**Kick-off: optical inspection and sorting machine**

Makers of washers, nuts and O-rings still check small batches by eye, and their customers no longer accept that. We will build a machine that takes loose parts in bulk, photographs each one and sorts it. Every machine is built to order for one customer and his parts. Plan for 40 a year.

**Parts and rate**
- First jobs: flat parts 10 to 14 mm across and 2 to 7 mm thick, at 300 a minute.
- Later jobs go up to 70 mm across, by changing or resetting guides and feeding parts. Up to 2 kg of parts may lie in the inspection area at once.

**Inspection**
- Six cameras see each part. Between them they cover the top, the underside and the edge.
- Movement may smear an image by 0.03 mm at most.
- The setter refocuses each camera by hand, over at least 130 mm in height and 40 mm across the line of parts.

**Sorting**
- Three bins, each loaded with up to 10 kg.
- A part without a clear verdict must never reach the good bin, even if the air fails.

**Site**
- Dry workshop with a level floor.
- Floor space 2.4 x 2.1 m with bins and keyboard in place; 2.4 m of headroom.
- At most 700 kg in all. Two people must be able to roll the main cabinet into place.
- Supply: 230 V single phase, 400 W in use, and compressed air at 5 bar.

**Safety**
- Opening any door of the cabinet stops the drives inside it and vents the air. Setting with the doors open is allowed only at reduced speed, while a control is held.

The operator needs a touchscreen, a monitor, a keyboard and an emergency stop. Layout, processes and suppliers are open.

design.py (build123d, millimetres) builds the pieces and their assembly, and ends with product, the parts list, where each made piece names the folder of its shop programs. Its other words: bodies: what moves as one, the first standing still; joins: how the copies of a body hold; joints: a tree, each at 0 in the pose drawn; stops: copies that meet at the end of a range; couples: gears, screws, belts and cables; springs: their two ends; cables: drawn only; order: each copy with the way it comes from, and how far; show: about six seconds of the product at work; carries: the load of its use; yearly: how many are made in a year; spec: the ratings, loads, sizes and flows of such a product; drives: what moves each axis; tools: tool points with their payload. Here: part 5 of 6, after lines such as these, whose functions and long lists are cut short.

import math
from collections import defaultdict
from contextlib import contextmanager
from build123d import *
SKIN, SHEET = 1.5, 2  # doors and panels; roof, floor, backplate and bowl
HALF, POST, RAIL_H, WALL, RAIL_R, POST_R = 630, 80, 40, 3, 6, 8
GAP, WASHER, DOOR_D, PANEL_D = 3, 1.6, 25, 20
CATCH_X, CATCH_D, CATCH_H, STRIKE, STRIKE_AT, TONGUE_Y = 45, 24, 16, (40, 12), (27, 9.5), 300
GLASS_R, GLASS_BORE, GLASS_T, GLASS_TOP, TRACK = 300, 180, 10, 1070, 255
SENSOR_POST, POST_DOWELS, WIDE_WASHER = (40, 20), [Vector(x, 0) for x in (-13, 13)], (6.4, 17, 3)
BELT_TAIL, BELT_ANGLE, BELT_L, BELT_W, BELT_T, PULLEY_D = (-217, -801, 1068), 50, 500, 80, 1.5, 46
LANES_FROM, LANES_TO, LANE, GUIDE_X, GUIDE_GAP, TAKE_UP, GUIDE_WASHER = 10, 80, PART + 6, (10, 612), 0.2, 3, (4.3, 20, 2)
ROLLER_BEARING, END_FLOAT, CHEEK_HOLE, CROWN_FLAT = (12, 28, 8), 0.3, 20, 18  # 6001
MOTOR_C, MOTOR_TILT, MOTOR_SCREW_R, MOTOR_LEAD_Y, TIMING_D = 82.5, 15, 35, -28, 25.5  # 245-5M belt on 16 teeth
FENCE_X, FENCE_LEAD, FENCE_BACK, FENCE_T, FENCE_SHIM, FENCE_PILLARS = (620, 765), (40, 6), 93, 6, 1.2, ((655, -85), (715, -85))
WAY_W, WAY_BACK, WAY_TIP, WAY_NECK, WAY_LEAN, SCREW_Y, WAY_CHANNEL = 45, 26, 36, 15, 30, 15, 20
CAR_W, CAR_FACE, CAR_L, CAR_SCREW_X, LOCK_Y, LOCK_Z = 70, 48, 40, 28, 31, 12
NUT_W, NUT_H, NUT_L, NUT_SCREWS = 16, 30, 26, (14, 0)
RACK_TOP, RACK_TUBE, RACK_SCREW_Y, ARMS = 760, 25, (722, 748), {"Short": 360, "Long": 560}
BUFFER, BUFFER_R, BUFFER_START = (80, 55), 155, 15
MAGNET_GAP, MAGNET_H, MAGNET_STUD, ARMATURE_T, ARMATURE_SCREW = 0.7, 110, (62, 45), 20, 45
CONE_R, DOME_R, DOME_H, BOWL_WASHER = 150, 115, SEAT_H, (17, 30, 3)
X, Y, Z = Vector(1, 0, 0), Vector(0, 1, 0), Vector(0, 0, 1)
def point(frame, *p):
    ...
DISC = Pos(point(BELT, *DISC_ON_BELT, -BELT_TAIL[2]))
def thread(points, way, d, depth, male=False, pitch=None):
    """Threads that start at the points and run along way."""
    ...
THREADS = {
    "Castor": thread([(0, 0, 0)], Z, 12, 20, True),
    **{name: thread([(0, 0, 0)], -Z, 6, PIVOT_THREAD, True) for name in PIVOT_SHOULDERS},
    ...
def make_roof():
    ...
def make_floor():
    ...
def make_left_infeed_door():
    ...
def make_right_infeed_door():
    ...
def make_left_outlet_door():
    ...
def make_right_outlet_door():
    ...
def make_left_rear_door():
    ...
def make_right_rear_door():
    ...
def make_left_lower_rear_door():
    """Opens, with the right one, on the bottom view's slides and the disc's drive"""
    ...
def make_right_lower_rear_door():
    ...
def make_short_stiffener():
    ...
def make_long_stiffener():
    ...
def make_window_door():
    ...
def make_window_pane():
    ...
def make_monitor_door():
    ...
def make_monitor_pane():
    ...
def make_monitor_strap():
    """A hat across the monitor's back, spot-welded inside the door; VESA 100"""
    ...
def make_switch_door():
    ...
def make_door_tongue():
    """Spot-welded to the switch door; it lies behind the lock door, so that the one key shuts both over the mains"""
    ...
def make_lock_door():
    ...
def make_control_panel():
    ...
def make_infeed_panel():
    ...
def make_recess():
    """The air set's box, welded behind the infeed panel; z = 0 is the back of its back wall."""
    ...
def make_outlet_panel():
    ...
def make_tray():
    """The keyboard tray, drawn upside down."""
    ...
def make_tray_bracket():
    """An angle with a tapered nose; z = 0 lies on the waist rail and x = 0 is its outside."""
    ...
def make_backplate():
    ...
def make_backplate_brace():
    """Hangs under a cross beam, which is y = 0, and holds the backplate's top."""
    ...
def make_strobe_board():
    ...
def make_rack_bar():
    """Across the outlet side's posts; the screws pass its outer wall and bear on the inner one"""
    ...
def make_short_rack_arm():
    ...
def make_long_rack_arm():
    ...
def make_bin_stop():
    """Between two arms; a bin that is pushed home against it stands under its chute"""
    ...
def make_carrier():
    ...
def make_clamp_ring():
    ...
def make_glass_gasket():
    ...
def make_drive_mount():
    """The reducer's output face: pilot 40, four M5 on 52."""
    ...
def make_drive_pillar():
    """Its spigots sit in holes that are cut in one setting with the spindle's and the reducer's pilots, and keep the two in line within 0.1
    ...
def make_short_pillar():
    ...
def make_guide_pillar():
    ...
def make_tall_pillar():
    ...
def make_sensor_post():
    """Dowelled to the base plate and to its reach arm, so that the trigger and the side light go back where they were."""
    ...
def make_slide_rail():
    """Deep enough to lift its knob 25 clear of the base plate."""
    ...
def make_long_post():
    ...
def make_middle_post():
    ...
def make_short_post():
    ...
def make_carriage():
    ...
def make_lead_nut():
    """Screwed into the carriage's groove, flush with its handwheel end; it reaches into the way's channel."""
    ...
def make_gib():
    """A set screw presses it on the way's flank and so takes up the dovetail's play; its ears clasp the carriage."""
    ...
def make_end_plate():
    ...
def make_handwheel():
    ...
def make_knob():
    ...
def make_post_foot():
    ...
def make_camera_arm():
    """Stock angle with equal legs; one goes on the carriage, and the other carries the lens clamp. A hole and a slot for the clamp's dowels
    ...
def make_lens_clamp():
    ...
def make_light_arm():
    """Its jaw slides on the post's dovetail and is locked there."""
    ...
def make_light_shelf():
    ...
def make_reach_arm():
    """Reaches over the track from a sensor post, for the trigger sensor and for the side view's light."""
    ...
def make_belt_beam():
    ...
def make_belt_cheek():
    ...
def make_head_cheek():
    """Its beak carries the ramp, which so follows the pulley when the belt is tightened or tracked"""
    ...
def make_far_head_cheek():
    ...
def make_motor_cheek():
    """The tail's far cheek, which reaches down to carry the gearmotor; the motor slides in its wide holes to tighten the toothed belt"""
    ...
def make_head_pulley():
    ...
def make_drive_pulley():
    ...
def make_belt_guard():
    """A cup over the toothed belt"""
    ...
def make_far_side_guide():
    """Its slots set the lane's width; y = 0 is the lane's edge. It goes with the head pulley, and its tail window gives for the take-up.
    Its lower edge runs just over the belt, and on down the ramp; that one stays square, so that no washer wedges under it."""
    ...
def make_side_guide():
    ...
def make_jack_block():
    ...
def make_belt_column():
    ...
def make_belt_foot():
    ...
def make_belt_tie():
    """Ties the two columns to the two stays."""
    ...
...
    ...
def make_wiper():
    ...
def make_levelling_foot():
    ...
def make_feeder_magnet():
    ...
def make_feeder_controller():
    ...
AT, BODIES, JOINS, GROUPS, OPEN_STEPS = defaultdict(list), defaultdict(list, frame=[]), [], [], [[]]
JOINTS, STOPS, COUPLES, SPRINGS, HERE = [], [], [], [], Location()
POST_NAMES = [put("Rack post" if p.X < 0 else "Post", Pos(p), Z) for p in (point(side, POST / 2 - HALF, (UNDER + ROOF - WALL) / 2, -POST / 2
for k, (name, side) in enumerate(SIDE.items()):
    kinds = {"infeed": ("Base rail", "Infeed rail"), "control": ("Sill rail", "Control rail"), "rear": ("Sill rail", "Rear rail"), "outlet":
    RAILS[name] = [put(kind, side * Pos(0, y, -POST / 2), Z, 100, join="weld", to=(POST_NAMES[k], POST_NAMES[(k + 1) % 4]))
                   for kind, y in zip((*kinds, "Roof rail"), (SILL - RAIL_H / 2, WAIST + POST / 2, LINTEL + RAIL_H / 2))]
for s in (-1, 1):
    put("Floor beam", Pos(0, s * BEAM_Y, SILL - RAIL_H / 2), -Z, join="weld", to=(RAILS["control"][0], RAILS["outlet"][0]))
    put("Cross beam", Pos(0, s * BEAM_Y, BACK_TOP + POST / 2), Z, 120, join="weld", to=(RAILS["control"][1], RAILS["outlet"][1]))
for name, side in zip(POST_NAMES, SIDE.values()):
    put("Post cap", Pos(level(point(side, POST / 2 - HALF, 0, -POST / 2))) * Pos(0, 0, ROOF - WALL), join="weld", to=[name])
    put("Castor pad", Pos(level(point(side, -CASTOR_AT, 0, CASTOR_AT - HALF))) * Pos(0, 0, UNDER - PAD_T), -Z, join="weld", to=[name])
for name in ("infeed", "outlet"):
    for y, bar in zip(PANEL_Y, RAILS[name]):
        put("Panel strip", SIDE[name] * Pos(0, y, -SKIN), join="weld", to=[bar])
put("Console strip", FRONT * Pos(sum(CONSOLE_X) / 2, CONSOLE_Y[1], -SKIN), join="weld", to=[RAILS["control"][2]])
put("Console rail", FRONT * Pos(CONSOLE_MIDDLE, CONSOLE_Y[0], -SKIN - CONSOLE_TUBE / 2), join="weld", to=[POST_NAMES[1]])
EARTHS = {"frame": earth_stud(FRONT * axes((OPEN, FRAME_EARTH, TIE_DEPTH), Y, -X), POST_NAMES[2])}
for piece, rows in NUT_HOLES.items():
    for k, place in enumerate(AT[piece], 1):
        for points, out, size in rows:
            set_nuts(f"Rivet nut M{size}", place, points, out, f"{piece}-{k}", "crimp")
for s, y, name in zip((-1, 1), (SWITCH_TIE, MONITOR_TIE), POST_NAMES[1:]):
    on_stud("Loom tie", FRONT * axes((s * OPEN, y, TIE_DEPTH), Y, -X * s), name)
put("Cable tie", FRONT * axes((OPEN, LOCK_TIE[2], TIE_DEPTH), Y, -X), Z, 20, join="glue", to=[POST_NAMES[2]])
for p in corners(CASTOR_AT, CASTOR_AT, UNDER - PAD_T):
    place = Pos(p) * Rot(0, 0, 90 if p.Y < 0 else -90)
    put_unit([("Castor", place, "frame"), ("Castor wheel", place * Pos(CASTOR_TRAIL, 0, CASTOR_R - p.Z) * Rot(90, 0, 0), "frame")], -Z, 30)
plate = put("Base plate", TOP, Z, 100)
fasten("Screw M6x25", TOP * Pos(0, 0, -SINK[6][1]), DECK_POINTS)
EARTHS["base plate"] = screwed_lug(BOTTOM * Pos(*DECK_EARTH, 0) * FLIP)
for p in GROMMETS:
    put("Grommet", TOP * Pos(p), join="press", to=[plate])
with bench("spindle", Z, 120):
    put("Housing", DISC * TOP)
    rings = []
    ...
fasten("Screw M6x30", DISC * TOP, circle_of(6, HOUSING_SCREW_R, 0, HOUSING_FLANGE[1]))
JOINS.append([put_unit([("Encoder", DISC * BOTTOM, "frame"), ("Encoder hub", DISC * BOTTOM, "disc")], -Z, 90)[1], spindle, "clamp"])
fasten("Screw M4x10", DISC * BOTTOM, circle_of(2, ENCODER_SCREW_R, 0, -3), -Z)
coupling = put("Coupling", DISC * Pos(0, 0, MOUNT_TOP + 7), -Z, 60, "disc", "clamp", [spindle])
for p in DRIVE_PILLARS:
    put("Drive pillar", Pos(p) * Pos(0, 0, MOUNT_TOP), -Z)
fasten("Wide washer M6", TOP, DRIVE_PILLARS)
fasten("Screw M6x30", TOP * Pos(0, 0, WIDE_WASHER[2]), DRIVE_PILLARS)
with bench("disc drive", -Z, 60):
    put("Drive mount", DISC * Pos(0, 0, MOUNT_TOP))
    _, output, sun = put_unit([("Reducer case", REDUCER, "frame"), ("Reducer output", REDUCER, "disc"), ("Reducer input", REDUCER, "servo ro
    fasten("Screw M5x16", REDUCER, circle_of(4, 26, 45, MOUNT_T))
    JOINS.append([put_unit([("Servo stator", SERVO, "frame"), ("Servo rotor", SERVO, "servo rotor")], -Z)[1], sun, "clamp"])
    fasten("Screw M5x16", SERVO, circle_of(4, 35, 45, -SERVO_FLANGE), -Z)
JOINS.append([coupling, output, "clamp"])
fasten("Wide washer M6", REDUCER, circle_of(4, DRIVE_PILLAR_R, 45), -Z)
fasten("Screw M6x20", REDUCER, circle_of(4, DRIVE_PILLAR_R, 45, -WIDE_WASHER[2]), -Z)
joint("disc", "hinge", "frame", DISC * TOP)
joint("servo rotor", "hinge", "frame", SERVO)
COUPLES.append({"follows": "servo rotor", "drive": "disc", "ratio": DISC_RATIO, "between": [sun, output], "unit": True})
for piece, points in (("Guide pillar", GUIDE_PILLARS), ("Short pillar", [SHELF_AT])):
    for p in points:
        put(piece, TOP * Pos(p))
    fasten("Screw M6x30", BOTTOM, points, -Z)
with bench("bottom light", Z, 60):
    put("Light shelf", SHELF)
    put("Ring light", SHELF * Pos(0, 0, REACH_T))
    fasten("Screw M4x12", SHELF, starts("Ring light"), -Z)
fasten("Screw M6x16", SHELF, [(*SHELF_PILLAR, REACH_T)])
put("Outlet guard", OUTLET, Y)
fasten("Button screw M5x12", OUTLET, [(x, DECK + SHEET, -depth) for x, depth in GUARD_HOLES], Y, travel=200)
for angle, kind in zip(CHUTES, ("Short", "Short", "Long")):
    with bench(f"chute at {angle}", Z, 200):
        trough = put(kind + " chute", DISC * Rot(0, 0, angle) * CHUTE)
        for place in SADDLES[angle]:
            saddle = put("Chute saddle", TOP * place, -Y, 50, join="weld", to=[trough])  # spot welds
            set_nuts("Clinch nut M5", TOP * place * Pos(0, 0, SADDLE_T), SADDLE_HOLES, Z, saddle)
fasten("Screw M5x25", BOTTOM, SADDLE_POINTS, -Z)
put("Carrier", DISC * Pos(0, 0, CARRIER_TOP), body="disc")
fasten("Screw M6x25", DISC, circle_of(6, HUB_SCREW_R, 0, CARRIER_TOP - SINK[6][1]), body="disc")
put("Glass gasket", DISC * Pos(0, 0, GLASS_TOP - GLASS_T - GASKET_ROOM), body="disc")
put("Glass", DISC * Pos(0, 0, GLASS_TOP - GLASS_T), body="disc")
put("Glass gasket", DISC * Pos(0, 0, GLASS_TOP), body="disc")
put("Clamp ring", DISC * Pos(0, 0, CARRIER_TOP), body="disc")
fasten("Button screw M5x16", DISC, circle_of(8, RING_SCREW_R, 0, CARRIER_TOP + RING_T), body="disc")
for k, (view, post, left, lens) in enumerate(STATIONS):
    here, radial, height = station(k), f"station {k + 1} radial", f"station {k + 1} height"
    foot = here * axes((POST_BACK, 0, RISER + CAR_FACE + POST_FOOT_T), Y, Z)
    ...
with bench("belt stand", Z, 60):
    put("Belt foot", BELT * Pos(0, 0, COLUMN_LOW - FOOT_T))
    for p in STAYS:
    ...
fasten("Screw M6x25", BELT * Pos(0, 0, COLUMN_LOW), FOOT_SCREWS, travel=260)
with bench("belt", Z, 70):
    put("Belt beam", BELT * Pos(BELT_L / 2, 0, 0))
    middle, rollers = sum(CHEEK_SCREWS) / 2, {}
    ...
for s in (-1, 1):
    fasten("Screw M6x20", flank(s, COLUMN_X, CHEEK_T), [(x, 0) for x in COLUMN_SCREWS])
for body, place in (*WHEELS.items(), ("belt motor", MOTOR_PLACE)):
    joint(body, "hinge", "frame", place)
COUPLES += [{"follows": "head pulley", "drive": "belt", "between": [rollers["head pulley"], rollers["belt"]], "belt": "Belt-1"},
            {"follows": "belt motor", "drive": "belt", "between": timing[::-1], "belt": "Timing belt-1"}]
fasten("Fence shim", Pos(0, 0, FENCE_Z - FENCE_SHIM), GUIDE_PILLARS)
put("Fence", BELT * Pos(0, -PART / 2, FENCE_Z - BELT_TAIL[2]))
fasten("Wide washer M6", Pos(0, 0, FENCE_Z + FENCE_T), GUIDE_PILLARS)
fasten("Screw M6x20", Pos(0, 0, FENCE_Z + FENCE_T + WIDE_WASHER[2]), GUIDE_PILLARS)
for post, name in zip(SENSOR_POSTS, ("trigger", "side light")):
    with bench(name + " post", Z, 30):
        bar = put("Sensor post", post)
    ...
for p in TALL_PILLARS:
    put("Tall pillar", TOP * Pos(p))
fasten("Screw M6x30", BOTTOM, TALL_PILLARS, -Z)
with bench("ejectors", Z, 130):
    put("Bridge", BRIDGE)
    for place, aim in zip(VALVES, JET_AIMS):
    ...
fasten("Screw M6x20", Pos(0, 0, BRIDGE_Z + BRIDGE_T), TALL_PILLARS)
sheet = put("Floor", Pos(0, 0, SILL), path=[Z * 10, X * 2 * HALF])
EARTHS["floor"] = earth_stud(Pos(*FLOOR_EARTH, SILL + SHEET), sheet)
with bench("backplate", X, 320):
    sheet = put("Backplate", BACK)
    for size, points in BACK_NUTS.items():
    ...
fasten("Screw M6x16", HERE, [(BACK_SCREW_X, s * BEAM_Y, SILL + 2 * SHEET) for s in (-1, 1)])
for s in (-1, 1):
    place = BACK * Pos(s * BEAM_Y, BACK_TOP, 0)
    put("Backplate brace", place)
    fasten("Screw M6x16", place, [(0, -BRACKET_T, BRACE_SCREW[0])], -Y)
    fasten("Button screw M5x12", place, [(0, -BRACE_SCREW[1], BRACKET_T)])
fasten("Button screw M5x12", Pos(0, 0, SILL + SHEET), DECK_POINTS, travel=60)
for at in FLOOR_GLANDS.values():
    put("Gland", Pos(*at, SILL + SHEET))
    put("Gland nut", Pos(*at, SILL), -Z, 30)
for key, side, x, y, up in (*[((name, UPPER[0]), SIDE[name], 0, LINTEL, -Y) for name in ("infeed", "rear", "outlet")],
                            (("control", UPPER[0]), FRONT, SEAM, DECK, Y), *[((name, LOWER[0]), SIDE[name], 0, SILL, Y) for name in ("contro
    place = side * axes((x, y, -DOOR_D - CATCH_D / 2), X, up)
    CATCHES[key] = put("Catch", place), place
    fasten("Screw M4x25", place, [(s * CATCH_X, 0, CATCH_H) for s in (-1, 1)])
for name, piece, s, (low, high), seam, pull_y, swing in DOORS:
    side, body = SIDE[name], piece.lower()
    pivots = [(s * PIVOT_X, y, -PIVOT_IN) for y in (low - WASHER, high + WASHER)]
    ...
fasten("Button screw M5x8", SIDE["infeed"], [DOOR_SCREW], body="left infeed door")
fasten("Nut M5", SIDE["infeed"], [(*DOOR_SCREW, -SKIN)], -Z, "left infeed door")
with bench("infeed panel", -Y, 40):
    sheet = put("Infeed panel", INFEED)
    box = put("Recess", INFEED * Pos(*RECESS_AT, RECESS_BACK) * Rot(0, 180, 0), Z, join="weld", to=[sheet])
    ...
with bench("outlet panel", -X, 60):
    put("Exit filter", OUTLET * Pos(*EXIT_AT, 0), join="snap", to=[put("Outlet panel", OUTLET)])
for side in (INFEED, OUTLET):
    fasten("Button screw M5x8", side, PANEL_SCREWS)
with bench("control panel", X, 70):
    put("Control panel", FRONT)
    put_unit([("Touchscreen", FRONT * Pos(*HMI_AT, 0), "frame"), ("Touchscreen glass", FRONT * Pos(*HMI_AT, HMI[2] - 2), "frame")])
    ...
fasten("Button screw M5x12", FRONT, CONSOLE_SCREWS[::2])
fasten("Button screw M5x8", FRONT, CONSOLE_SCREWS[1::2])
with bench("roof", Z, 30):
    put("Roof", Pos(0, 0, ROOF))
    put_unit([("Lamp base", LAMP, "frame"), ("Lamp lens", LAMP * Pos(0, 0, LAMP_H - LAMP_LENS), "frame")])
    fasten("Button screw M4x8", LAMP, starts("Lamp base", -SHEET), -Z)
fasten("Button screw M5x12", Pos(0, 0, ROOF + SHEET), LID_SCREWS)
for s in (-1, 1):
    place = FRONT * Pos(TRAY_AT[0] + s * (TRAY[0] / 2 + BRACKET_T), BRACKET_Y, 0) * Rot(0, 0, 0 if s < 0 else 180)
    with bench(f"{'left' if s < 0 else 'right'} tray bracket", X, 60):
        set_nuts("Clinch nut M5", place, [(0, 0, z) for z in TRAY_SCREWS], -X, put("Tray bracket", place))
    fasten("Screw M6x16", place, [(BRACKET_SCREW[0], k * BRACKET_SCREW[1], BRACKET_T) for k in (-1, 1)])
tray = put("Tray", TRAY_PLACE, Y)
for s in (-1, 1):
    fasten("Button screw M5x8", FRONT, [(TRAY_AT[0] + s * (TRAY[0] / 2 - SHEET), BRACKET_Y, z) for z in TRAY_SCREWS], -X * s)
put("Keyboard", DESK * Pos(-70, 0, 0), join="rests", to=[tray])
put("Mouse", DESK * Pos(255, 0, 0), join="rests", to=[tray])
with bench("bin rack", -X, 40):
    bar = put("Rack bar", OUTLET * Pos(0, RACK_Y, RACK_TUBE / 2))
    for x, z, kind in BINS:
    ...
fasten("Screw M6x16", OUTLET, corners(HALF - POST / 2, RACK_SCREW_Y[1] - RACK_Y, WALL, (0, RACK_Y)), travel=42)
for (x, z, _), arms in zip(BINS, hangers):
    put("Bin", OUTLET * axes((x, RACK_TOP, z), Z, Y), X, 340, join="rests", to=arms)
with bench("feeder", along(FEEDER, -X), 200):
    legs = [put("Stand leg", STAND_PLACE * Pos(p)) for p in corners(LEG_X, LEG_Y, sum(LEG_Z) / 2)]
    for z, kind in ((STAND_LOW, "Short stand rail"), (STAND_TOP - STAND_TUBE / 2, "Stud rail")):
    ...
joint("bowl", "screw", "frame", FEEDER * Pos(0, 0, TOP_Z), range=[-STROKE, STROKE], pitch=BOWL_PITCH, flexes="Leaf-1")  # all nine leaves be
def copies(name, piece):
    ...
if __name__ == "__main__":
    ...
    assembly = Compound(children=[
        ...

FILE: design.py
        *copies("Locknut", make_locknut()),  # Locknut
        *copies("Screw M6x30", make_cap_screw(6, 30)),  # Screw M6x30
        *copies("Encoder", make_encoder()),  # Encoder
        *copies("Encoder hub", round_unit("Encoder hub", -43, (36, -36), (30, -1), bore=19.98)),  # Encoder hub
        *copies("Screw M4x10", make_cap_screw(4, 10)),  # Screw M4x10
        *copies("Coupling", make_coupling()),  # Coupling
        *copies("Drive pillar", make_drive_pillar()),  # Drive pillar
        *copies("Wide washer M6", make_ring(*WIDE_WASHER)),  # Wide washer M6
        *copies("Drive mount", make_drive_mount()),  # Drive mount
        *copies("Reducer case", make_reducer_case()),  # Reducer case
        *copies("Reducer output", round_unit("Reducer output", -33, (14, 35))),  # Reducer output
        *copies("Reducer input", make_reducer_input()),  # Reducer input
        *copies("Servo stator", make_servo_stator()),  # Servo stator
        *copies("Servo rotor", round_unit("Servo rotor", -56.5, (14, 30))),  # Servo rotor
        *copies("Screw M6x20", make_cap_screw(6, 20)),  # Screw M6x20
        *copies("Guide pillar", make_guide_pillar()),  # Guide pillar
        *copies("Short pillar", make_short_pillar()),  # Short pillar
        *copies("Light shelf", make_light_shelf()),  # Light shelf
        *copies("Ring light", round_unit("Ring light", 0, (100, 20), bore=66)),  # Ring light
        *copies("Screw M4x12", make_cap_screw(4, 12)),  # Screw M4x12
        *copies("Screw M6x16", make_cap_screw(6, 16)),  # Screw M6x16
        *copies("Outlet guard", make_outlet_guard()),  # Outlet guard
        *copies("Button screw M5x12", make_button_screw(5, 12)),  # Button screw M5x12
        *copies("Short chute", make_short_chute()),  # Short chute
        *copies("Chute saddle", make_chute_saddle()),  # Chute saddle
        *copies("Clinch nut M5", make_clinch_nut(5)),  # Clinch nut M5
        *copies("Long chute", make_long_chute()),  # Long chute
        *copies("Screw M5x25", make_cap_screw(5, 25)),  # Screw M5x25
        *copies("Carrier", make_carrier()),  # Carrier
        *copies("Glass gasket", make_glass_gasket()),  # Glass gasket
        *copies("Glass", make_ring(2 * GLASS_BORE, 2 * GLASS_R, GLASS_T)),  # Glass
        *copies("Clamp ring", make_clamp_ring()),  # Clamp ring
        *copies("Button screw M5x16", make_button_screw(5, 16)),  # Button screw M5x16
        *copies("Slide rail", make_slide_rail()),  # Slide rail
        *copies("Carriage", make_carriage()),  # Carriage
        *copies("Gib", make_gib()),  # Gib
        *copies("Lead nut", make_lead_nut()),  # Lead nut
        *copies("Radial screw", make_lead_screw("Radial screw")),  # Radial screw
        *copies("Stop nut", make_lock_nut(10, 11.4)),  # Stop nut
        *copies("End plate", make_end_plate()),  # End plate
        *copies("Screw M5x20", make_cap_screw(5, 20)),  # Screw M5x20
        *copies("Knob", make_knob()),  # Knob
        *copies("Set screw M4x6", make_stud(4, 6)),  # Set screw M4x6
        *copies("Set screw M5x16", make_stud(5, 16)),  # Set screw M5x16
        *copies("Lock screw", round_unit("Lock screw", 0, (20, 4))),  # Lock screw
        *copies("Long post", make_long_post()),  # Long post
        *copies("Post foot", make_post_foot()),  # Post foot
        *copies("Screw M5x30", make_cap_screw(5, 30)),  # Screw M5x30
        *copies("Light arm", make_light_arm()),  # Light arm
        *copies("Backlight", square_unit("Backlight", 100, 100, 0, 16)),  # Backlight
        *copies("Screw M4x16", make_cap_screw(4, 16)),  # Screw M4x16
        *copies("Height screw", make_lead_screw("Height screw")),  # Height screw
        *copies("Handwheel", make_handwheel()),  # Handwheel
        *copies("Camera arm", make_camera_arm()),  # Camera arm
        *copies("Lens clamp", make_lens_clamp()),  # Lens clamp
        *copies("Dowel 3", make_dowel(3)),  # Dowel 3
        *copies("Screw M8x25", make_cap_screw(8, 25)),  # Screw M8x25
        *copies("Telecentric lens", make_lens("Telecentric lens", 60, 85)),  # Telecentric lens
        *copies("Camera", make_camera()),  # Camera
        *copies("Macro lens", make_lens("Macro lens", 44, 70)),  # Macro lens
        *copies("Middle post", make_middle_post()),  # Middle post
        *copies("Short post", make_short_post()),  # Short post
        *copies("Pericentric lens", make_lens("Pericentric lens", 90, 85)),  # Pericentric lens
        *copies("Spot ring", round_unit("Spot ring", -14, (62, 0), bore=30)),  # Spot ring
        *copies("Belt foot", make_belt_foot()),  # Belt foot
        *copies("Belt column", make_belt_column()),  # Belt column
        *copies("Belt tie", make_belt_tie()),  # Belt tie
        *copies("Belt beam", make_belt_beam()),  # Belt beam
        *copies("Double slot nut", square_unit("Double slot nut", 36, 15, -6.5, 0)),  # Double slot nut
        *copies("Slot nut", square_unit("Slot nut", 18, 15, -6.5, 0)),  # Slot nut
        *copies("Motor cheek", make_motor_cheek()),  # Motor cheek
        *copies("Far head cheek", make_far_head_cheek()),  # Far head cheek
        *copies("Jack block", make_jack_block()),  # Jack block
        *copies("Bolt M5x30", make_bolt(5, 30)),  # Bolt M5x30
        *copies("Nut M5", make_nut(5)),  # Nut M5
        *copies("Drive pulley", make_drive_pulley()),  # Drive pulley
        *copies("Pulley bearing outer", make_ring(17.2, *ROLLER_BEARING[1:])),  # Pulley bearing outer
        *copies("Pulley bearing inner", make_ring(ROLLER_BEARING[0], 17.1, ROLLER_BEARING[2])),  # Pulley bearing inner
        *copies("Head pulley", make_head_pulley()),  # Head pulley
        *copies("Belt", make_loop(BELT_L, PULLEY_D, BELT_T, BELT_W)),  # Belt
        *copies("Belt cheek", make_belt_cheek()),  # Belt cheek
        *copies("Head cheek", make_head_cheek()),  # Head cheek
        *copies("Belt motor", make_belt_motor()),  # Belt motor
        *copies("Motor shaft", make_motor_shaft()),  # Motor shaft
        *copies("Washer M4", make_ring(4.3, 9, 0.8)),  # Washer M4
        *copies("Timing pulley", make_timing_pulley()),  # Timing pulley
        *copies("Timing belt", make_loop(MOTOR_C, TIMING_D, 2, 9)),  # Timing belt
        *copies("Belt guard", make_belt_guard()),  # Belt guard
        *copies("Ramp", make_ramp()),  # Ramp
        *copies("Button screw M4x8", make_button_screw(4, 8)),  # Button screw M4x8
        *copies("Side guide", make_side_guide()),  # Side guide
        *copies("Wide washer M4", make_ring(*GUIDE_WASHER)),  # Wide washer M4
        *copies("Button screw M4x10", make_button_screw(4, 10)),  # Button screw M4x10
        *copies("Far side guide", make_far_side_guide()),  # Far side guide
        *copies("Fence shim", make_ring(8, 14, FENCE_SHIM)),  # Fence shim
        *copies("Fence", make_fence()),  # Fence
        *copies("Sensor post", make_sensor_post()),  # Sensor post
        *copies("Dowel 4", make_dowel(4)),  # Dowel 4
        *copies("Reach arm", make_reach_arm()),  # Reach arm
        *copies("Trigger sensor", square_unit("Trigger sensor", 20, 34, 0, 30)),  # Trigger sensor
        *copies("Side light", square_unit("Side light", 16, 60, GLASS_TOP + 1 - BRIDGE_Z, 0)),  # Side light
        *copies("Tall pillar", make_tall_pillar()),  # Tall pillar
        *copies("Bridge", make_bridge()),  # Bridge
        *copies("Nozzle", make_nozzle()),  # Nozzle
        *copies("Jet", make_jet()),  # Jet
        *copies("Valve", make_valve()),  # Valve
        *copies("Wiper", make_wiper()),  # Wiper
        *copies("Manifold", make_manifold()),  # Manifold
        *copies("Screw M4x25", make_cap_screw(4, 25)),  # Screw M4x25
        *copies("Floor", make_floor()),  # Floor
        *copies("Backplate", make_backplate()),  # Backplate
        *copies("Clinch nut M4", make_clinch_nut(4)),  # Clinch nut M4
        *copies("Clinch nut M3", make_clinch_nut(3)),  # Clinch nut M3
        *copies("DIN rail", make_din_rail()),  # DIN rail
        *copies("Supply terminals", make_din_unit("Supply terminals")),  # Supply terminals
        *copies("Main breaker", make_din_unit("Main breaker")),  # Main breaker
        *copies("Branch breakers", make_din_unit("Branch breakers")),  # Branch breakers
        *copies("Contactor", make_din_unit("Contactor")),  # Contactor
        *copies("Mains terminals", make_din_unit("Mains terminals")),  # Mains terminals
        *copies("Power supply", make_din_unit("Power supply")),  # Power supply
        *copies("Safety relay", make_din_unit("Safety relay")),  # Safety relay
        *copies("PLC", make_din_unit("PLC")),  # PLC
        *copies("Terminal strip", make_din_unit("Terminal strip")),  # Terminal strip
        *copies("Mains filter", make_wall_unit("Mains filter")),  # Mains filter
        *copies("Servo drive", make_wall_unit("Servo drive")),  # Servo drive
        *copies("Computer", make_wall_unit("Computer")),  # Computer
        *copies("Duct", make_duct()),  # Duct
        *copies("Board spacer", make_board_spacer()),  # Board spacer
        *copies("Strobe board", make_strobe_board()),  # Strobe board
        *copies("Screw M3x16", make_cap_screw(3, 16)),  # Screw M3x16
        *copies("Sheet grommet", make_grommet(SHEET)),  # Sheet grommet
        *copies("Backplate brace", make_backplate_brace()),  # Backplate brace
        *copies("Gland", make_gland()),  # Gland
        *copies("Gland nut", round_unit("Gland nut", -5, (23, 0))),  # Gland nut
        *copies("Catch", make_catch()),  # Catch
        *copies("Door washer", make_ring(8.4, 16, WASHER)),  # Door washer
        *copies("Left infeed door", make_left_infeed_door()),  # Left infeed door
        *copies("Short stiffener", make_short_stiffener()),  # Short stiffener
        *copies("Strike", square_unit("Strike", *STRIKE, SKIN - DOOR_D, 0)),  # Strike
        *copies("One-way screw", round_unit("One-way screw", 0, (8, 2.4))),  # One-way screw
        *copies("Pull", make_pull()),  # Pull
        *copies("Lower pivot", make_pivot_screw("Lower pivot")),  # Lower pivot
        *copies("Upper pivot", make_pivot_screw("Upper pivot")),  # Upper pivot
        *copies("Right infeed door", make_right_infeed_door()),  # Right infeed door
        *copies("Window door", make_window_door()),  # Window door
        *copies("Window gasket", make_window_gasket()),  # Window gasket
        *copies("Window pane", make_window_pane()),  # Window pane
        *copies("Monitor door", make_monitor_door()),  # Monitor door
        *copies("Long stiffener", make_long_stiffener()),  # Long stiffener
        *copies("Monitor strap", make_monitor_strap()),  # Monitor strap
        *copies("Monitor", make_monitor()),  # Monitor
        *copies("Monitor glass", square_unit("Monitor glass", *MONITOR_GLASS, 0, 1, 0)),  # Monitor glass
        *copies("Cable clip", make_cable_clip()),  # Cable clip
        *copies("Monitor pane", make_monitor_pane()),  # Monitor pane
        *copies("Nut M4", make_nut(4)),  # Nut M4
        *copies("Switch door", make_switch_door()),  # Switch door
        *copies("Door tongue", make_door_tongue()),  # Door tongue
        *copies("Legend plate", make_legend_plate()),  # Legend plate
        *copies("Pilot lamp", make_push_button("Pilot lamp")),  # Pilot lamp
        *copies("Ring nut", round_unit("Ring nut", -5, (29, 0))),  # Ring nut
        *copies("Isolator plate", square_unit("Isolator plate", 60, 54, 0, 6, 4)),  # Isolator plate
        *copies("Isolator knob", make_isolator_knob()),  # Isolator knob
        *copies("Isolator body", square_unit("Isolator body", 46, 54, -62, 0)),  # Isolator body
        *copies("Lock door", make_lock_door()),  # Lock door
        *copies("Cam lock", make_cam_lock()),  # Cam lock
        *copies("Lock cam", make_lock_cam()),  # Lock cam
        *copies("Left rear door", make_left_rear_door()),  # Left rear door
        *copies("Right rear door", make_right_rear_door()),  # Right rear door
        *copies("Left lower rear door", make_left_lower_rear_door()),  # Left lower rear door
        *copies("Right lower rear door", make_right_lower_rear_door()),  # Right lower rear door
        *copies("Left outlet door", make_left_outlet_door()),  # Left outlet door
        *copies("Right outlet door", make_right_outlet_door()),  # Right outlet door
        *copies("Button screw M5x8", make_button_screw(5, 8)),  # Button screw M5x8
        *copies("Infeed panel", make_infeed_panel()),  # Infeed panel
        *copies("Recess", make_recess()),  # Recess
        *copies("Air set", make_air_set()),  # Air set
        *copies("Filter fan", make_vent()),  # Filter fan
        *copies("Belt controller", make_belt_controller()),  # Belt controller
        *copies("Speed display", square_unit("Speed display", 36, 18, -1, 0, 0)),  # Speed display
        *copies("Lead clip", make_lead_clip()),  # Lead clip
        *copies("Button screw M5x10", make_button_screw(5, 10)),  # Button screw M5x10
        *copies("Outlet panel", make_outlet_panel()),  # Outlet panel
        *copies("Exit filter", make_vent()),  # Exit filter
        *copies("Control panel", make_control_panel()),  # Control panel
        *copies("Touchscreen", make_touchscreen()),  # Touchscreen
        *copies("Touchscreen glass", square_unit("Touchscreen glass", *HMI_GLASS, 0, 1, 0)),  # Touchscreen glass
        *copies("USB port", square_unit("USB port", 42, 52, 0, 18, 4)),  # USB port
        *copies("Black button", make_push_button("Black button")),  # Black button
        *copies("Stop button", make_stop_button()),  # Stop button
        *copies("Green button", make_push_button("Green button")),  # Green button
        *copies("Key selector", make_key_selector()),  # Key selector
        *copies("Selector", make_selector()),  # Selector
        *copies("Roof", make_roof()),  # Roof
        *copies("Lamp base", make_lamp_base()),  # Lamp base
        *copies("Lamp lens", make_lamp_lens()),  # Lamp lens
        *copies("Tray bracket", make_tray_bracket()),  # Tray bracket
        *copies("Tray", make_tray()),  # Tray
        *copies("Keyboard", make_keyboard()),  # Keyboard
        *copies("Mouse", make_mouse()),  # Mouse
        *copies("Rack bar", make_rack_bar()),  # Rack bar
        *copies("Short rack arm", make_short_rack_arm()),  # Short rack arm
        *copies("Arm plug", make_tube_plug(RACK_TUBE, SHEET)),  # Arm plug
        *copies("Bin stop", make_bin_stop()),  # Bin stop
        *copies("Long rack arm", make_long_rack_arm()),  # Long rack arm
        *copies("Bar plug", make_tube_plug(2 * RACK_TUBE, WALL)),  # Bar plug
        *copies("Bin", make_bin()),  # Bin
        *copies("Stand leg", make_stand_leg()),  # Stand leg
        *copies("Long stand rail", make_long_stand_rail()),  # Long stand rail
        *copies("Short stand rail", make_short_stand_rail()),  # Short stand rail
        *copies("Stud rail", make_stud_rail()),  # Stud rail
        *copies("Stud sleeve", make_stud_sleeve()),  # Stud sleeve
        *copies("Leg cap", make_leg_cap()),  # Leg cap
        *copies("Leg pad", make_leg_pad()),  # Leg pad
        *copies("Levelling foot", make_levelling_foot()),  # Levelling foot
        *copies("Nut M12", make_nut(12)),  # Nut M12
        *copies("Table", make_table()),  # Table
        *copies("Stud M12x90", make_stud(12, 90)),  # Stud M12x90
        *copies("Thin nut M12", make_nut(12, 6)),  # Thin nut M12
        *copies("Feeder base", make_feeder_base()),  # Feeder base
        *copies("Lead bush", round_unit("Lead bush", -10, (LEAD_BORE + 0.1, 0), (18, 2), bore=9)),  # Lead bush
        *copies("Buffer", round_unit("Buffer", 0, (BUFFER[0], BUFFER[1]), edge=2)),  # Buffer
        *copies("Stud M10x80", make_stud(10, 80)),  # Stud M10x80
        *copies("Nut M10", make_nut(10)),  # Nut M10
        *copies("Feeder magnet", make_feeder_magnet()),  # Feeder magnet
        *copies("Spring block", make_spring_block()),  # Spring block
        *copies("Screw M8x45", make_cap_screw(8, 45)),  # Screw M8x45
        *copies("Top plate", make_top_plate()),  # Top plate
        *copies("Armature", square_unit("Armature", 120, 50, -ARMATURE_T, 0)),  # Armature
        *copies("Screw M8x30", make_cap_screw(8, 30)),  # Screw M8x30
        *copies("Leaf spacer", make_leaf_spacer()),  # Leaf spacer
        *copies("Leaf", make_leaf()),  # Leaf
        *copies("Leaf clamp", make_leaf_clamp()),  # Leaf clamp
        *copies("Screw M10x35", make_cap_screw(10, 35)),  # Screw M10x35
        *copies("Bowl spacer", make_bowl_spacer()),  # Bowl spacer
        *copies("Bowl cone", make_bowl_cone()),  # Bowl cone
        *copies("Bowl seat", make_bowl_seat()),  # Bowl seat
        *copies("First spiral", make_first_spiral()),  # First spiral
        *copies("Second spiral", make_second_spiral()),  # Second spiral
        *copies("Third spiral", make_third_spiral()),  # Third spiral
        *copies("Fourth spiral", make_fourth_spiral()),  # Fourth spiral
        *copies("Fifth spiral", make_fifth_spiral()),  # Fifth spiral
        *copies("Strut", make_strut()),  # Strut
        *copies("Inner wall", make_inner_wall()),  # Inner wall
        *copies("Outer track", make_outer_track()),  # Outer track
        *copies("Outer wall", make_outer_wall()),  # Outer wall
        *copies("Sixth spiral", make_sixth_spiral()),  # Sixth spiral
        *copies("Selector track", make_selector_track()),  # Selector track
        *copies("Deflector", make_deflector()),  # Deflector
        *copies("Filling lip", make_filling_lip()),  # Filling lip
        *copies("Catch pan", make_catch_pan()),  # Catch pan

        *copies("Outlet", make_outlet()),  # Outlet
        *copies("Outlet rib", make_outlet_rib()),  # Outlet rib
        *copies("Balance weight", make_balance_weight()),  # Balance weight
        *copies("Lock nut M4", make_lock_nut(4, 5)),  # Lock nut M4
        *copies("Height wiper", make_height_wiper()),  # Height wiper
        *copies("Bowl dome", make_bowl_dome()),  # Bowl dome
        *copies("Washer M16", make_ring(*BOWL_WASHER)),  # Washer M16
        *copies("Bolt M16x90", make_bolt(16, 90)),  # Bolt M16x90
        *copies("Toe clamp", make_toe_clamp()),  # Toe clamp
        *copies("Bolt M8x30", make_bolt(8, 30)),  # Bolt M8x30
        *copies("Drive cover", make_drive_cover()),  # Drive cover
        *copies("Seam strip", make_seam_strip()),  # Seam strip
        *copies("Feeder controller", make_feeder_controller()),  # Feeder controller
        *copies("Rear cover", make_rear_cover()),  # Rear cover
    ])

STEEL, MILD, ZINCED, STAINLESS = "mild steel S235", "steel DC01", "galvanised steel DX51D", "stainless steel 304"
PLATE, PROFILE = "aluminium 6061-T6", "aluminium 6063-T6"
DARK, PALE, GREY, SLATE = "#17191c paint", "#c9cbcd paint", "#a4a5a6 paint", "#5c5a58 paint"
ANODISED = "black anodised aluminium"
LINING, PTFE = "#17806a paint", "#3a3d40 paint"


def made(folder, material, finish, **words):
    return {"folder": folder, "material": material, "finish": finish, **words}


def bought(name, finish, material, grams, **words):
    return {"bought": name, "finish": finish, "material": material, "grams": grams, **words}


product = {
    "name": "Six-camera glass-disc optical sorting machine",
    "yearly": 40,
    "pieces": {
        "Rack post": made("rack_post", STEEL, DARK),
        "Post": made("post", STEEL, DARK),
        "Base rail": made("base_rail", STEEL, DARK),
        "Infeed rail": made("infeed_rail", STEEL, DARK),
        "Roof rail": made("roof_rail", STEEL, DARK),
        "Sill rail": made("sill_rail", STEEL, DARK),
        "Control rail": made("control_rail", STEEL, DARK),
        "Rear rail": made("rear_rail", STEEL, DARK),
        "Waist rail": made("waist_rail", STEEL, DARK),
        "Floor beam": made("floor_beam", STEEL, DARK),
        "Cross beam": made("cross_beam", STEEL, DARK),
        "Post cap": made("post_cap", STEEL, DARK),
        "Castor pad": made("castor_pad", STEEL, DARK),
        "Panel strip": made("panel_strip", STEEL, DARK),
        "Console strip": made("console_strip", STEEL, DARK),
        "Console rail": made("console_rail", STEEL, DARK),
        "Weld stud": bought("weld stud ISO 13918 M6x10", "steel", "steel", 2, threads=THREADS["Weld stud"]),
        "Earth lug": bought("crimp ring terminal M6, 2.5 mm2", "brass", "copper", 2),
        "Nut M6": {"bought": "ISO4032 M6", "finish": "zinc steel"},
        "Rivet nut M6": bought("knurled countersunk blind rivet nut M6", "zinc steel", "steel", 3, threads=THREADS["Rivet nut M6"]),
        "Rivet nut M5": bought("knurled countersunk blind rivet nut M5", "zinc steel", "steel", 1.6, threads=THREADS["Rivet nut M5"]),
        "Rivet nut M4": bought("knurled countersunk blind rivet nut M4", "zinc steel", "steel", 1.2, threads=THREADS["Rivet nut M4"]),
        "Loom tie": bought("cable tie on screw-on base for an M6 stud", "black plastic", "PA6", 6, threads=THREADS["Loom tie"]),
        "Cable tie": bought("cable tie on self-adhesive base 20 x 20", "black plastic", "PA6", 2),
        "Castor": bought("braked swivel castor 54, M12 stem, 250 kg", "blackened steel", "steel", 520, threads=THREADS["Castor"]),
        "Castor wheel": bought("braked swivel castor 54, M12 stem, 250 kg", "black plastic", "PA6", 110),
        "Base plate": made("base_plate", PLATE, "aluminium"),
        "Screw M6x25": {"bought": "ISO4762 M6x25", "finish": "blackened steel"},
        "Screw M6x12": {"bought": "ISO4762 M6x12", "finish": "blackened steel"},
        "Grommet": bought("cable bush 36 x 22 with brush seal", "black plastic", "PA6", 8),
        "Housing": made("housing", "steel C45", "blackened steel"),
        "Spindle bearing outer": bought("sealed angular-contact ball bearing 7208, 40 x 80 x 18", "steel", "bearing steel", 250),
        "Spindle bearing inner": bought("sealed angular-contact ball bearing 7208, 40 x 80 x 18", "steel", "bearing steel", 120),
        "Bearing spacer": made("bearing_spacer", "steel C45", "blackened steel"),
        "Bearing cap": made("bearing_cap", "steel C45", "blackened steel"),
        "Screw M5x16": {"bought": "ISO4762 M5x16", "finish": "blackened steel"},
        "Spindle": made("spindle", "steel C45", "blackened steel"),
        "Locknut": bought("locknut KMK 8, M40 x 1.5, with locking insert", "blackened steel", "steel", 85, threads=THREADS["Locknut"]),
        "Screw M6x30": {"bought": "ISO4762 M6x30", "finish": "blackened steel"},
        "Encoder": bought("hollow-shaft encoder 24 V, 20000 counts, with clamp ring and spring flange, bore 20", "black plastic", "aluminium", 230),
        "Encoder hub": bought("hollow-shaft encoder 24 V, 20000 counts, with clamp ring and spring flange, bore 20", "steel", "steel", 90),
        "Screw M4x10": {"bought": "ISO4762 M4x10", "finish": "blackened steel"},
        "Coupling": bought("bellows coupling 80 N m, 66 x 82, with clamp hubs, 14 and 20", "aluminium", "aluminium", 500),
        "Drive pillar": made("drive_pillar", PLATE, "aluminium"),
        "Wide washer M6": bought("heavy washer DIN 7349 M6", "zinc steel", "steel", 4.6),
        "Drive mount": made("drive_mount", PLATE, "aluminium"),
        "Reducer case": bought("planetary reducer 60, 32:1, 44 N m, with clamp hub for the motor", "aluminium", "steel", 910, threads=THREADS["Reducer case"]),
        "Reducer output": bought("planetary reducer 60, 32:1, 44 N m, with clamp hub for the motor", "steel", "steel", 90),
        "Reducer input": bought("planetary reducer 60, 32:1, 44 N m, with clamp hub for the motor", "steel", "steel", 100),
        "Servo stator": bought("servo motor 230 V 200 W, 0.64 N m, 3000 rpm, frame 60", "black plastic", "aluminium", 900),
        "Servo rotor": bought("servo motor 230 V 200 W, 0.64 N m, 3000 rpm, frame 60", "steel", "steel", 100),
        "Screw M6x20": {"bought": "ISO4762 M6x20", "finish": "blackened steel"},
        "Guide pillar": made("guide_pillar", PLATE, "aluminium"),
        "Short pillar": made("short_pillar", PLATE, SLATE),
        "Light shelf": made("light_shelf", PLATE, ANODISED),
        "Ring light": bought("LED ring light 100, 24 V 8 W", "black plastic", "aluminium", 190, threads=THREADS["Ring light"]),
        "Screw M4x12": {"bought": "ISO4762 M4x12", "finish": "blackened steel"},
        "Screw M6x16": {"bought": "ISO4762 M6x16", "finish": "blackened steel"},
        "Outlet guard": made("outlet_guard", STAINLESS, "stainless steel"),
        "Button screw M5x12": {"bought": "ISO7380 M5x12", "finish": "blackened steel"},
        "Short chute": made("short_chute", STAINLESS, "stainless steel", inside=PTFE),
        "Chute saddle": made("chute_saddle", STAINLESS, "stainless steel"),
        "Clinch nut M5": bought("CLINCH M5", "stainless steel", "hardened stainless steel", 0.7),  # the kind made for stainless sheet
        "Long chute": made("long_chute", STAINLESS, "stainless steel", inside=PTFE),
        "Screw M5x25": {"bought": "ISO4762 M5x25", "finish": "blackened steel"},
        "Carrier": made("carrier", PLATE, ANODISED),
        "Glass gasket": made("glass_gasket", "rubber NBR", "black rubber"),
        "Glass": bought("toughened optical glass ring 600 x 360 x 10", "clear", "glass", 4520),
        "Clamp ring": made("clamp_ring", PLATE, ANODISED),
        "Button screw M5x16": {"bought": "ISO7380 M5x16", "finish": "blackened steel"},
        "Slide rail": made("slide_rail", PLATE, ANODISED),
        "Carriage": made("carriage", PLATE, ANODISED),
        "Gib": made("gib", "brass C260", "brass"),
        "Lead nut": made("lead_nut", "brass C360", "brass", threads=thread([(0, SCREW_Y, CAR_L / 2)], -Z, 10, NUT_L)),
        "Radial screw": bought("lead screw M10 x 88 with collar and 8 mm journal", "steel", "steel", 68, threads=THREADS["Radial screw"]),
        "Stop nut": bought("ISO7040 M10", "zinc steel", "steel", 11),
        "End plate": made("end_plate", PLATE, ANODISED),
        "Screw M5x20": {"bought": "ISO4762 M5x20", "finish": "blackened steel"},
        "Knob": made("knob", PLATE, "#b3202c paint"),
        "Set screw M4x6": {"bought": "ISO4026 M4x6", "finish": "blackened steel"},
        "Set screw M5x16": {"bought": "ISO4026 M5x16", "finish": "blackened steel"},
        "Lock screw": bought("knurled thumb screw DIN 653 M5x20", "steel", "steel", 11, threads=THREADS["Lock screw"]),
        "Long post": made("long_post", PLATE, ANODISED),
        "Post foot": made("post_foot", PLATE, ANODISED),
        "Screw M5x30": {"bought": "ISO4762 M5x30", "finish": "blackened steel"},
        "Light arm": made("light_arm", PLATE, ANODISED),
        "Backlight": bought("LED backlight 100 x 100, 24 V 8 W", "white plastic", "aluminium", 260, threads=THREADS["Backlight"]),
        "Screw M4x16": {"bought": "ISO4762 M4x16", "finish": "blackened steel"},
        "Height screw": bought("lead screw M10 x 188 with collar and 8 mm journal", "steel", "steel", 123, threads=THREADS["Height screw"]),
        "Handwheel": made("handwheel", PLATE, "#b3202c paint"),
        "Camera arm": made("camera_arm", PLATE, ANODISED),
        "Lens clamp": made("lens_clamp", PLATE, ANODISED),
        "Dowel 3": {"bought": "ISO2338 3x10", "finish": "steel"},
        "Screw M8x25": {"bought": "ISO4762 M8x25", "finish": "blackened steel"},
        "Telecentric lens": bought("telecentric lens, C-mount", "black plastic", "aluminium", 380, threads=THREADS["Telecentric lens"]),
        "Camera": bought("CMOS camera 29 x 29, gigabit with power over Ethernet, 3 W, with 24 V trigger input", "grey plastic", "aluminium", 90, threads=THREADS["Camera"]),
        "Macro lens": bought("macro lens 35 mm, C-mount", "black plastic", "aluminium", 190, threads=THREADS["Macro lens"]),
        "Middle post": made("middle_post", PLATE, ANODISED),
        "Short post": made("short_post", PLATE, ANODISED),
        "Pericentric lens": bought("pericentric lens, C-mount", "black plastic", "aluminium", 620, threads=THREADS["Pericentric lens"]),
        "Spot ring": bought("LED spot ring for M37 lens thread, 24 V 4 W", "black plastic", "aluminium", 70, threads=THREADS["Spot ring"]),
        "Belt foot": made("belt_foot", PLATE, SLATE),
        "Belt column": made("belt_column", PLATE, SLATE),
        "Belt tie": made("belt_tie", PLATE, SLATE),
        "Belt beam": made("belt_beam", PROFILE, "aluminium"),
        "Double slot nut": bought("slot nut 8, 2 x M6", "zinc steel", "steel", 24, threads=THREADS["Double slot nut"]),
        "Slot nut": bought("slot nut 8, M6", "zinc steel", "steel", 12, threads=THREADS["Slot nut"]),
        "Motor cheek": made("motor_cheek", PLATE, ANODISED),
        "Far head cheek": made("far_head_cheek", PLATE, "aluminium"),
        "Jack block": made("jack_block", PLATE, "aluminium"),
        "Bolt M5x30": {"bought": "ISO4017 M5x30", "finish": "zinc steel"},
        "Nut M5": {"bought": "ISO4032 M5", "finish": "zinc steel"},
        "Drive pulley": made("drive_pulley", "steel C45", "blackened steel"),
        "Pulley bearing outer": bought("BEARING 6001", "steel", "bearing steel", 15),
        "Pulley bearing inner": bought("BEARING 6001", "steel", "bearing steel", 7),
        "Head pulley": made("head_pulley", "steel C45", "blackened steel"),
        "Belt": bought("endless polyurethane conveyor belt 80 x 1140", "#1f2a28 rubber", "rubber", 165),  # stretched 0.4% as drawn
        "Belt cheek": made("belt_cheek", PLATE, "aluminium"),
        "Head cheek": made("head_cheek", PLATE, "aluminium"),
        "Belt motor": bought("brushless motor 30 W with 15:1 gear head, frame 60", "light grey plastic", "aluminium", 870, threads=THREADS["Belt motor"]),
        "Motor shaft": bought("brushless motor 30 W with 15:1 gear head, frame 60", "steel", "steel", 38),
        "Washer M4": bought("ISO7089 M4", "zinc steel", "steel", 0.3),
        "Timing pulley": bought("timing pulley 16-5M-9, bore 10", "aluminium", "aluminium", 24, threads=THREADS["Timing pulley"]),
        "Timing belt": bought("timing belt 245-5M-9", "black rubber", "rubber", 8),
        "Belt guard": made("belt_guard", "PA12", "dark grey plastic"),
        "Ramp": made("ramp", STAINLESS, PTFE),
        "Button screw M4x8": {"bought": "ISO7380 M4x8", "finish": "blackened steel"},
        "Side guide": made("side_guide", STAINLESS, "stainless steel"),
        "Wide washer M4": bought("repair washer 4.3 x 20 x 2", "zinc steel", "steel", 4.7),
        "Button screw M4x10": {"bought": "ISO7380 M4x10", "finish": "blackened steel"},
        "Far side guide": made("far_side_guide", STAINLESS, "stainless steel"),
        "Fence shim": bought("shim DIN 988 8 x 14 x 1.2", "steel", "steel", 1),
        "Fence": made("fence", STAINLESS, "stainless steel"),
        "Sensor post": made("sensor_post", PLATE, "aluminium"),
        "Dowel 4": {"bought": "ISO2338 4x12", "finish": "steel"},
        "Reach arm": made("reach_arm", PLATE, "aluminium"),
        "Trigger sensor": bought("laser trigger sensor 24 V 1 W", "yellow plastic", "ABS", 35, threads=THREADS["Trigger sensor"]),
        "Side light": bought("LED backlight 60 x 109, 24 V 6 W", "white plastic", "aluminium", 180, threads=THREADS["Side light"]),
        "Tall pillar": made("tall_pillar", PLATE, "aluminium"),
        "Bridge": made("bridge", PLATE, ANODISED),
        "Nozzle": made("nozzle", "brass C360", "brass"),
        "Jet": bought("swivel elbow air jet M5, bore 2", "brass", "brass", 6, threads=THREADS["Jet"]),
        "Valve": bought("fast 2/2 solenoid air valve G1/8, 24 V 4 W", "black plastic", "aluminium", 70, threads=THREADS["Valve"]),
        "Wiper": bought("strip brush on its holder", "black plastic", "aluminium", 110, threads=THREADS["Wiper"]),
        "Manifold": bought("push-in air manifold, 8 in and 3 x 6 out", "blue plastic", "PBT-GF30", 30),
        "Screw M4x25": {"bought": "ISO4762 M4x25", "finish": "blackened steel"},
        "Floor": made("floor", MILD, PALE),
        "Backplate": made("backplate", ZINCED, "zinc steel"),
        "Clinch nut M4": bought("CLINCH M4", "zinc steel", "steel", 0.6),
        "Clinch nut M3": bought("CLINCH M3", "zinc steel", "steel", 0.3),
        "DIN rail": bought("DIN rail 35 x 7.5", "zinc steel", "steel", 240),
        "Supply terminals": bought("supply terminals 230 V 32 A, 3 ways, under a warning cover", "yellow plastic", "PA6", 60),
        "Main breaker": bought("two-pole circuit breaker 230 V 16 A, with 30 mA earth-leakage trip", "light grey plastic", "PA6", 240),
        "Branch breakers": bought("circuit breakers 230 V, 3 x 6 A", "light grey plastic", "PA6", 360),
        "Contactor": bought("contactor 9 A with mirror contact, coil 24 V 3 W", "grey plastic", "PA6", 330),
        "Mains terminals": bought("distribution terminals 230 V 16 A, 3 x 4 ways, with cover and end plates", "grey plastic", "PA6", 90),
        "Power supply": bought("power supply 230 V to 24 V 10 A", "aluminium", "PA6", 1000),
        "Safety relay": bought("configurable safety relay 24 V 3 W, 20 inputs and 4 outputs", "yellow plastic", "PA6", 290),
        "PLC": bought("PLC 24 V 10 W with fast counters and outputs, 16 in, 20 out and 2 analogue", "dark grey plastic", "PA6", 520),
        "Terminal strip": bought("terminal strip, 20 ways, with earth terminals and a fuse in each 24 V way", "grey plastic", "PA6", 200),
        "Mains filter": bought("mains filter 230 V 16 A", "aluminium", "aluminium", 450),
        "Servo drive": bought("servo drive 230 V 200 W", "dark grey plastic", "aluminium", 1000),
        "Computer": bought("industrial computer 24 V 90 W, six powered gigabit ports", "black plastic", "aluminium", 4800),
        "Duct": bought("slotted wiring duct 60 x 60", "grey plastic", "PVC", 190),
        "Board spacer": bought("nylon spacer 3.2 x 6 x 10", "white plastic", "PA6", 0.3),
        "Strobe board": made("strobe_board", "FR4", "green plastic"),
        "Screw M3x16": {"bought": "ISO4762 M3x16", "finish": "blackened steel"},
        "Sheet grommet": bought("cable grommet 36", "black rubber", "rubber", 3),
        "Backplate brace": made("backplate_brace", ZINCED, "zinc steel"),
        "Gland": bought("cable gland M16 x 1.5 with strain relief", "grey plastic", "PA6", 8, threads=THREADS["Gland"]),
        "Gland nut": bought("gland nut M16 x 1.5", "grey plastic", "PA6", 2, threads=THREADS["Gland nut"]),
        "Catch": bought("double magnetic door catch, 2 x 40 N, with coded safety switches, 24 V", "black plastic", "PA6", 70),
        "Door washer": bought("NYLON M8", "white plastic", "PA6", 0.3),
        "Left infeed door": made("left_infeed_door", MILD, PALE),
        "Short stiffener": made("short_stiffener", STEEL, PALE),
        "Strike": bought("strike plate with coded actuator and two M4 inserts for the door catch", "black plastic", "PA6", 22, threads=THREADS["Strike"]),
        "One-way screw": bought("one-way round-head screw M4x10", "zinc steel", "steel", 2, threads=THREADS["One-way screw"]),
        "Pull": bought("snap-in recessed pull 72 x 122", "black plastic", "ABS", 38),
        "Lower pivot": bought("low-head shoulder screw 8 x 4, M6 x 9", "blackened steel", "steel", 7, threads=THREADS["Lower pivot"]),
        "Upper pivot": bought("low-head shoulder screw 8 x 6, M6 x 9", "blackened steel", "steel", 8, threads=THREADS["Upper pivot"]),
        "Right infeed door": made("right_infeed_door", MILD, PALE),
        "Window door": made("window_door", MILD, PALE),
        "Window gasket": bought("glazing rubber for 1.5 and 4, joined to a ring", "black rubber", "rubber EPDM", 430),
        "Window pane": made("window_pane", "acrylic", "#2f6cf0 plastic"),
        "Monitor door": made("monitor_door", MILD, PALE),
        "Long stiffener": made("long_stiffener", STEEL, PALE),
        "Monitor strap": made("monitor_strap", MILD, PALE),
        "Monitor": bought("open-frame monitor 21.5 inch, 24 V 25 W, VESA 100", "black plastic", "ABS", 2900, threads=THREADS["Monitor"]),
        "Monitor glass": bought("open-frame monitor 21.5 inch, 24 V 25 W, VESA 100", "#9aa0b4 plastic", "PC", 150),
        "Cable clip": bought("screw-on cable clamp for an M6 stud", "black plastic", "PA6", 12, threads=THREADS["Cable clip"]),
        "Monitor pane": made("monitor_pane", "acrylic", "clear"),
        "Nut M4": {"bought": "ISO4032 M4", "finish": "zinc steel"},
        "Switch door": made("switch_door", MILD, PALE),
        "Door tongue": made("door_tongue", MILD, PALE),
        "Legend plate": bought("legend plate holder 30 x 48 for 22 mm units", "black plastic", "PA6", 1.2),
        "Pilot lamp": bought("LED pilot lamp 22 mm, 24 V 0.5 W", "#35e896 plastic", "PC", 14, threads=THREADS["Pilot lamp"]),
        "Ring nut": bought("ring nut M22 x 1.5", "black plastic", "PA6", 3, threads=THREADS["Ring nut"]),
        "Isolator plate": bought("main isolator switch 230 V 25 A, 22 mm mount", "#e0a810 plastic", "PA6", 25, threads=THREADS["Isolator plate"]),
        "Isolator knob": bought("main isolator switch 230 V 25 A, 22 mm mount", "#b01c14 plastic", "PA6", 18),
        "Isolator body": bought("isolator switch contact body 230 V 25 A", "grey plastic", "PA6", 120, threads=THREADS["Isolator body"]),
        "Lock door": made("lock_door", MILD, PALE),
        "Cam lock": bought("cam lock 22 mm with detent", "chrome", "zinc", 60, threads=THREADS["Cam lock"]),
        "Lock cam": bought("cam lock 22 mm with detent", "steel", "steel", 45),
        "Left rear door": made("left_rear_door", MILD, PALE),
        "Right rear door": made("right_rear_door", MILD, PALE),
        "Left lower rear door": made("left_lower_rear_door", MILD, PALE),
        "Right lower rear door": made("right_lower_rear_door", MILD, PALE),
        "Left outlet door": made("left_outlet_door", MILD, PALE),
        "Right outlet door": made("right_outlet_door", MILD, PALE),
        "Button screw M5x8": {"bought": "ISO7380 M5x8", "finish": "blackened steel"},
        "Infeed panel": made("infeed_panel", MILD, PALE),
        "Recess": made("recess", MILD, PALE),
        "Air set": bought("air set G1/4: filter-regulator, gauge, pressure switch and 24 V dump valve", "dark grey plastic", "aluminium", 650, threads=THREADS["Air set"]),
        "Filter fan": bought("snap-in filter fan 148, 24 V 5 W", "light grey plastic", "ABS", 420),
        "Belt controller": bought("brushless motor speed controller 230 V 30 W with run and speed inputs", "white plastic", "ABS", 420, threads=THREADS["Belt controller"]),
        "Speed display": bought("brushless motor speed controller 230 V 30 W with run and speed inputs", "#6a1020 plastic", "PC", 2),
        "Lead clip": bought("cable P-clip 13, M5", "black plastic", "PA6", 2),
        "Button screw M5x10": {"bought": "ISO7380 M5x10", "finish": "blackened steel"},
        "Outlet panel": made("outlet_panel", MILD, PALE),
        "Exit filter": bought("snap-in exit filter 148", "light grey plastic", "ABS", 180),
        "Control panel": made("control_panel", STAINLESS, "stainless steel"),
        "Touchscreen": bought("touchscreen 7 inch, 24 V 8 W", "black plastic", "ABS", 560, threads=THREADS["Touchscreen"]),
        "Touchscreen glass": bought("touchscreen 7 inch, 24 V 8 W", "#e4e6f2 plastic", "PC", 20),
        "USB port": bought("panel USB port with flap, 22 mm", "grey plastic", "ABS", 30, threads=THREADS["USB port"]),
        "Black button": bought("reset push button 22 mm", "black plastic", "PA6", 18, threads=THREADS["Black button"]),
        "Stop button": bought("emergency stop button 22 mm, latching, with two break contacts", "#c0283c plastic", "PA6", 36, threads=THREADS["Stop button"]),
        "Green button": bought("start push button 22 mm, with three contacts", "#14543a plastic", "PA6", 18, threads=THREADS["Green button"]),
        "Key selector": bought("key selector switch 22 mm, with two contacts", "black plastic", "PA6", 40, threads=THREADS["Key selector"]),
        "Selector": bought("selector switch 22 mm", "black plastic", "PA6", 22, threads=THREADS["Selector"]),
        "Roof": made("roof", MILD, PALE),
        "Lamp base": bought("signal lamp on stem, LED 24 V 3 W", "light grey plastic", "ABS", 260, threads=THREADS["Lamp base"]),
        "Lamp lens": bought("signal lamp on stem, LED 24 V 3 W", "#8fe8c0 plastic", "PC", 110),
        "Tray bracket": made("tray_bracket", STEEL, GREY),
        "Tray": made("tray", STAINLESS, "stainless steel"),
        "Keyboard": bought("wireless keyboard", "black plastic", "ABS", 480),
        "Mouse": bought("wireless mouse", "black plastic", "ABS", 85),
        "Rack bar": made("rack_bar", STEEL, PALE),
        "Short rack arm": made("short_rack_arm", STEEL, PALE),
        "Arm plug": bought("ribbed tube plug 25 x 25", "black plastic", "LDPE", 3),
        "Bin stop": made("bin_stop", STEEL, PALE),
        "Long rack arm": made("long_rack_arm", STEEL, PALE),
        "Bar plug": bought("ribbed tube plug 50 x 25", "black plastic", "LDPE", 6),
        "Bin": bought("hanging bin 300 x 200 x 255", "#0f7a66 plastic", "PP", 680),
        "Stand leg": made("stand_leg", STEEL, GREY),
        "Long stand rail": made("long_stand_rail", STEEL, GREY),
        "Short stand rail": made("short_stand_rail", STEEL, GREY),
        "Stud rail": made("stud_rail", STEEL, GREY),
        "Stud sleeve": made("stud_sleeve", STEEL, GREY),
        "Leg cap": made("leg_cap", STEEL, GREY),
        "Leg pad": made("leg_pad", STEEL, GREY),
        "Levelling foot": bought("levelling foot 70, M12 x 70", "black plastic", "steel", 190, threads=THREADS["Levelling foot"]),
        "Nut M12": {"bought": "ISO4032 M12", "finish": "zinc steel"},
        "Table": made("table", STEEL, DARK),
        "Stud M12x90": {"bought": "ROD M12x90", "finish": "zinc steel"},
        "Thin nut M12": bought("ISO4035 M12", "zinc steel", "steel", 8),
        "Feeder base": made("feeder_base", "cast iron", DARK),
        "Lead bush": bought("ribbed push-in cable bush 14 x 10", "black rubber", "rubber", 2),
        "Buffer": bought("rubber buffer 80 x 55, M8, 45 Shore", "black rubber", "rubber NR", 390, threads=THREADS["Buffer"]),
        "Stud M10x80": {"bought": "ROD M10x80", "finish": "zinc steel"},
        "Nut M10": {"bought": "ISO4032 M10", "finish": "zinc steel"},
        "Feeder magnet": bought("vibrator electromagnet with armature, 230 V 50 Hz 300 VA, 2000 N peak at 0.7", "steel", "steel", 6200),
        "Spring block": made("spring_block", STEEL, "blackened steel"),
        "Screw M8x45": {"bought": "ISO4762 M8x45", "finish": "blackened steel"},
        "Top plate": made("top_plate", PLATE, "aluminium"),
        "Armature": bought("vibrator electromagnet with armature, 230 V 50 Hz 300 VA, 2000 N peak at 0.7", "steel", "steel", 930, threads=THREADS["Armature"]),
        "Screw M8x30": {"bought": "ISO4762 M8x30", "finish": "blackened steel"},
        "Leaf spacer": made("leaf_spacer", MILD, "blackened steel"),
        "Leaf": made("leaf", "spring steel", "blackened steel"),
        "Leaf clamp": made("leaf_clamp", STEEL, "blackened steel"),
        "Screw M10x35": {"bought": "ISO4762 M10x35", "finish": "blackened steel"},
        "Bowl spacer": made("bowl_spacer", PLATE, "aluminium"),
        "Bowl cone": made("bowl_cone", STAINLESS, SLATE, inside=LINING),
        "Bowl seat": made("bowl_seat", STAINLESS, "stainless steel"),
        "First spiral": made("first_spiral", STAINLESS, LINING),
        "Second spiral": made("second_spiral", STAINLESS, LINING),
        "Third spiral": made("third_spiral", STAINLESS, LINING),
        "Fourth spiral": made("fourth_spiral", STAINLESS, LINING),
        "Fifth spiral": made("fifth_spiral", STAINLESS, LINING),
        "Strut": made("strut", STAINLESS, "stainless steel"),
        "Inner wall": made("inner_wall", STAINLESS, SLATE, inside=LINING),
        "Outer track": made("outer_track", STAINLESS, LINING),
        "Outer wall": made("outer_wall", STAINLESS, SLATE, inside=LINING),
        "Sixth spiral": made("sixth_spiral", STAINLESS, LINING),
        "Selector track": made("selector_track", STAINLESS, LINING),
        "Deflector": made("deflector", STAINLESS, "stainless steel"),
        "Filling lip": made("filling_lip", STAINLESS, SLATE),
        "Catch pan": made("catch_pan", STAINLESS, SLATE),
        "Outlet": made("outlet", STAINLESS, SLATE),
        "Outlet rib": made("outlet_rib", STAINLESS, SLATE),
        "Balance weight": made("balance_weight", STAINLESS, SLATE),
        "Lock nut M4": bought("ISO10511 M4", "zinc steel", "steel", 1),
        "Height wiper": made("height_wiper", STAINLESS, "stainless steel"),
        "Bowl dome": made("bowl_dome", STAINLESS, LINING),
        "Washer M16": bought("ISO7089 M16", "zinc steel", "steel", 11),
        "Bolt M16x90": {"bought": "ISO4017 M16x90", "finish": "zinc steel"},
        "Toe clamp": made("toe_clamp", STEEL, "blackened steel"),
        "Bolt M8x30": {"bought": "ISO4017 M8x30", "finish": "zinc steel"},
        "Drive cover": made("drive_cover", MILD, "#e06a08 paint"),
        "Seam strip": made("seam_strip", STEEL, "#e06a08 paint"),
        "Feeder controller": bought("variable-frequency vibratory feeder controller 230 V 3 A, resonance-tracking, with run input, switch and fuse", "#8d9092 paint", "steel", 900, threads=THREADS["Feeder controller"]),
        "Rear cover": made("rear_cover", MILD, "#e06a08 paint"),
    },
    "bodies": dict(BODIES),
    "joins": JOINS,
    "joints": JOINTS,
    "stops": STOPS,
    "couples": COUPLES,
    "springs": SPRINGS,
    "drives": [
        # 0.64 N m x 32 x 0.94. The servo drive's current limit holds the peak to the reducer's rating; once the disc is up to speed it trips
        # at 6 N m, 20 N at the rim, so that a wedged part or a finger stops the disc.
        {"joint": "disc", "by": ["Servo stator-1", "Servo rotor-1"], "rated": 19, "peak": 44, "speed": 90},
        {"joint": "belt", "by": ["Belt motor-1", "Motor shaft-1"], "rated": 1.3, "peak": 1.9, "speed": 760},  # 0.096 N m x 15 x 0.9; 300 mm/s
        # The magnet's half-wave pull peaks at 2000 N, and swings by 1000 N at 50 Hz; the leaves' lead is 60.6 mm a radian. At resonance, with 5%
        # damping, 0.35 degrees take 31 N m.
        {"joint": "bowl", "by": ["Feeder magnet-1", "Armature-1"], "rated": 60, "peak": 120, "speed": 110},
    ],
    "tools": [{"on": "Glass-1", "at": list(point(DISC, TRACK, 0, GLASS_TOP)), "payload_kg": 2}],
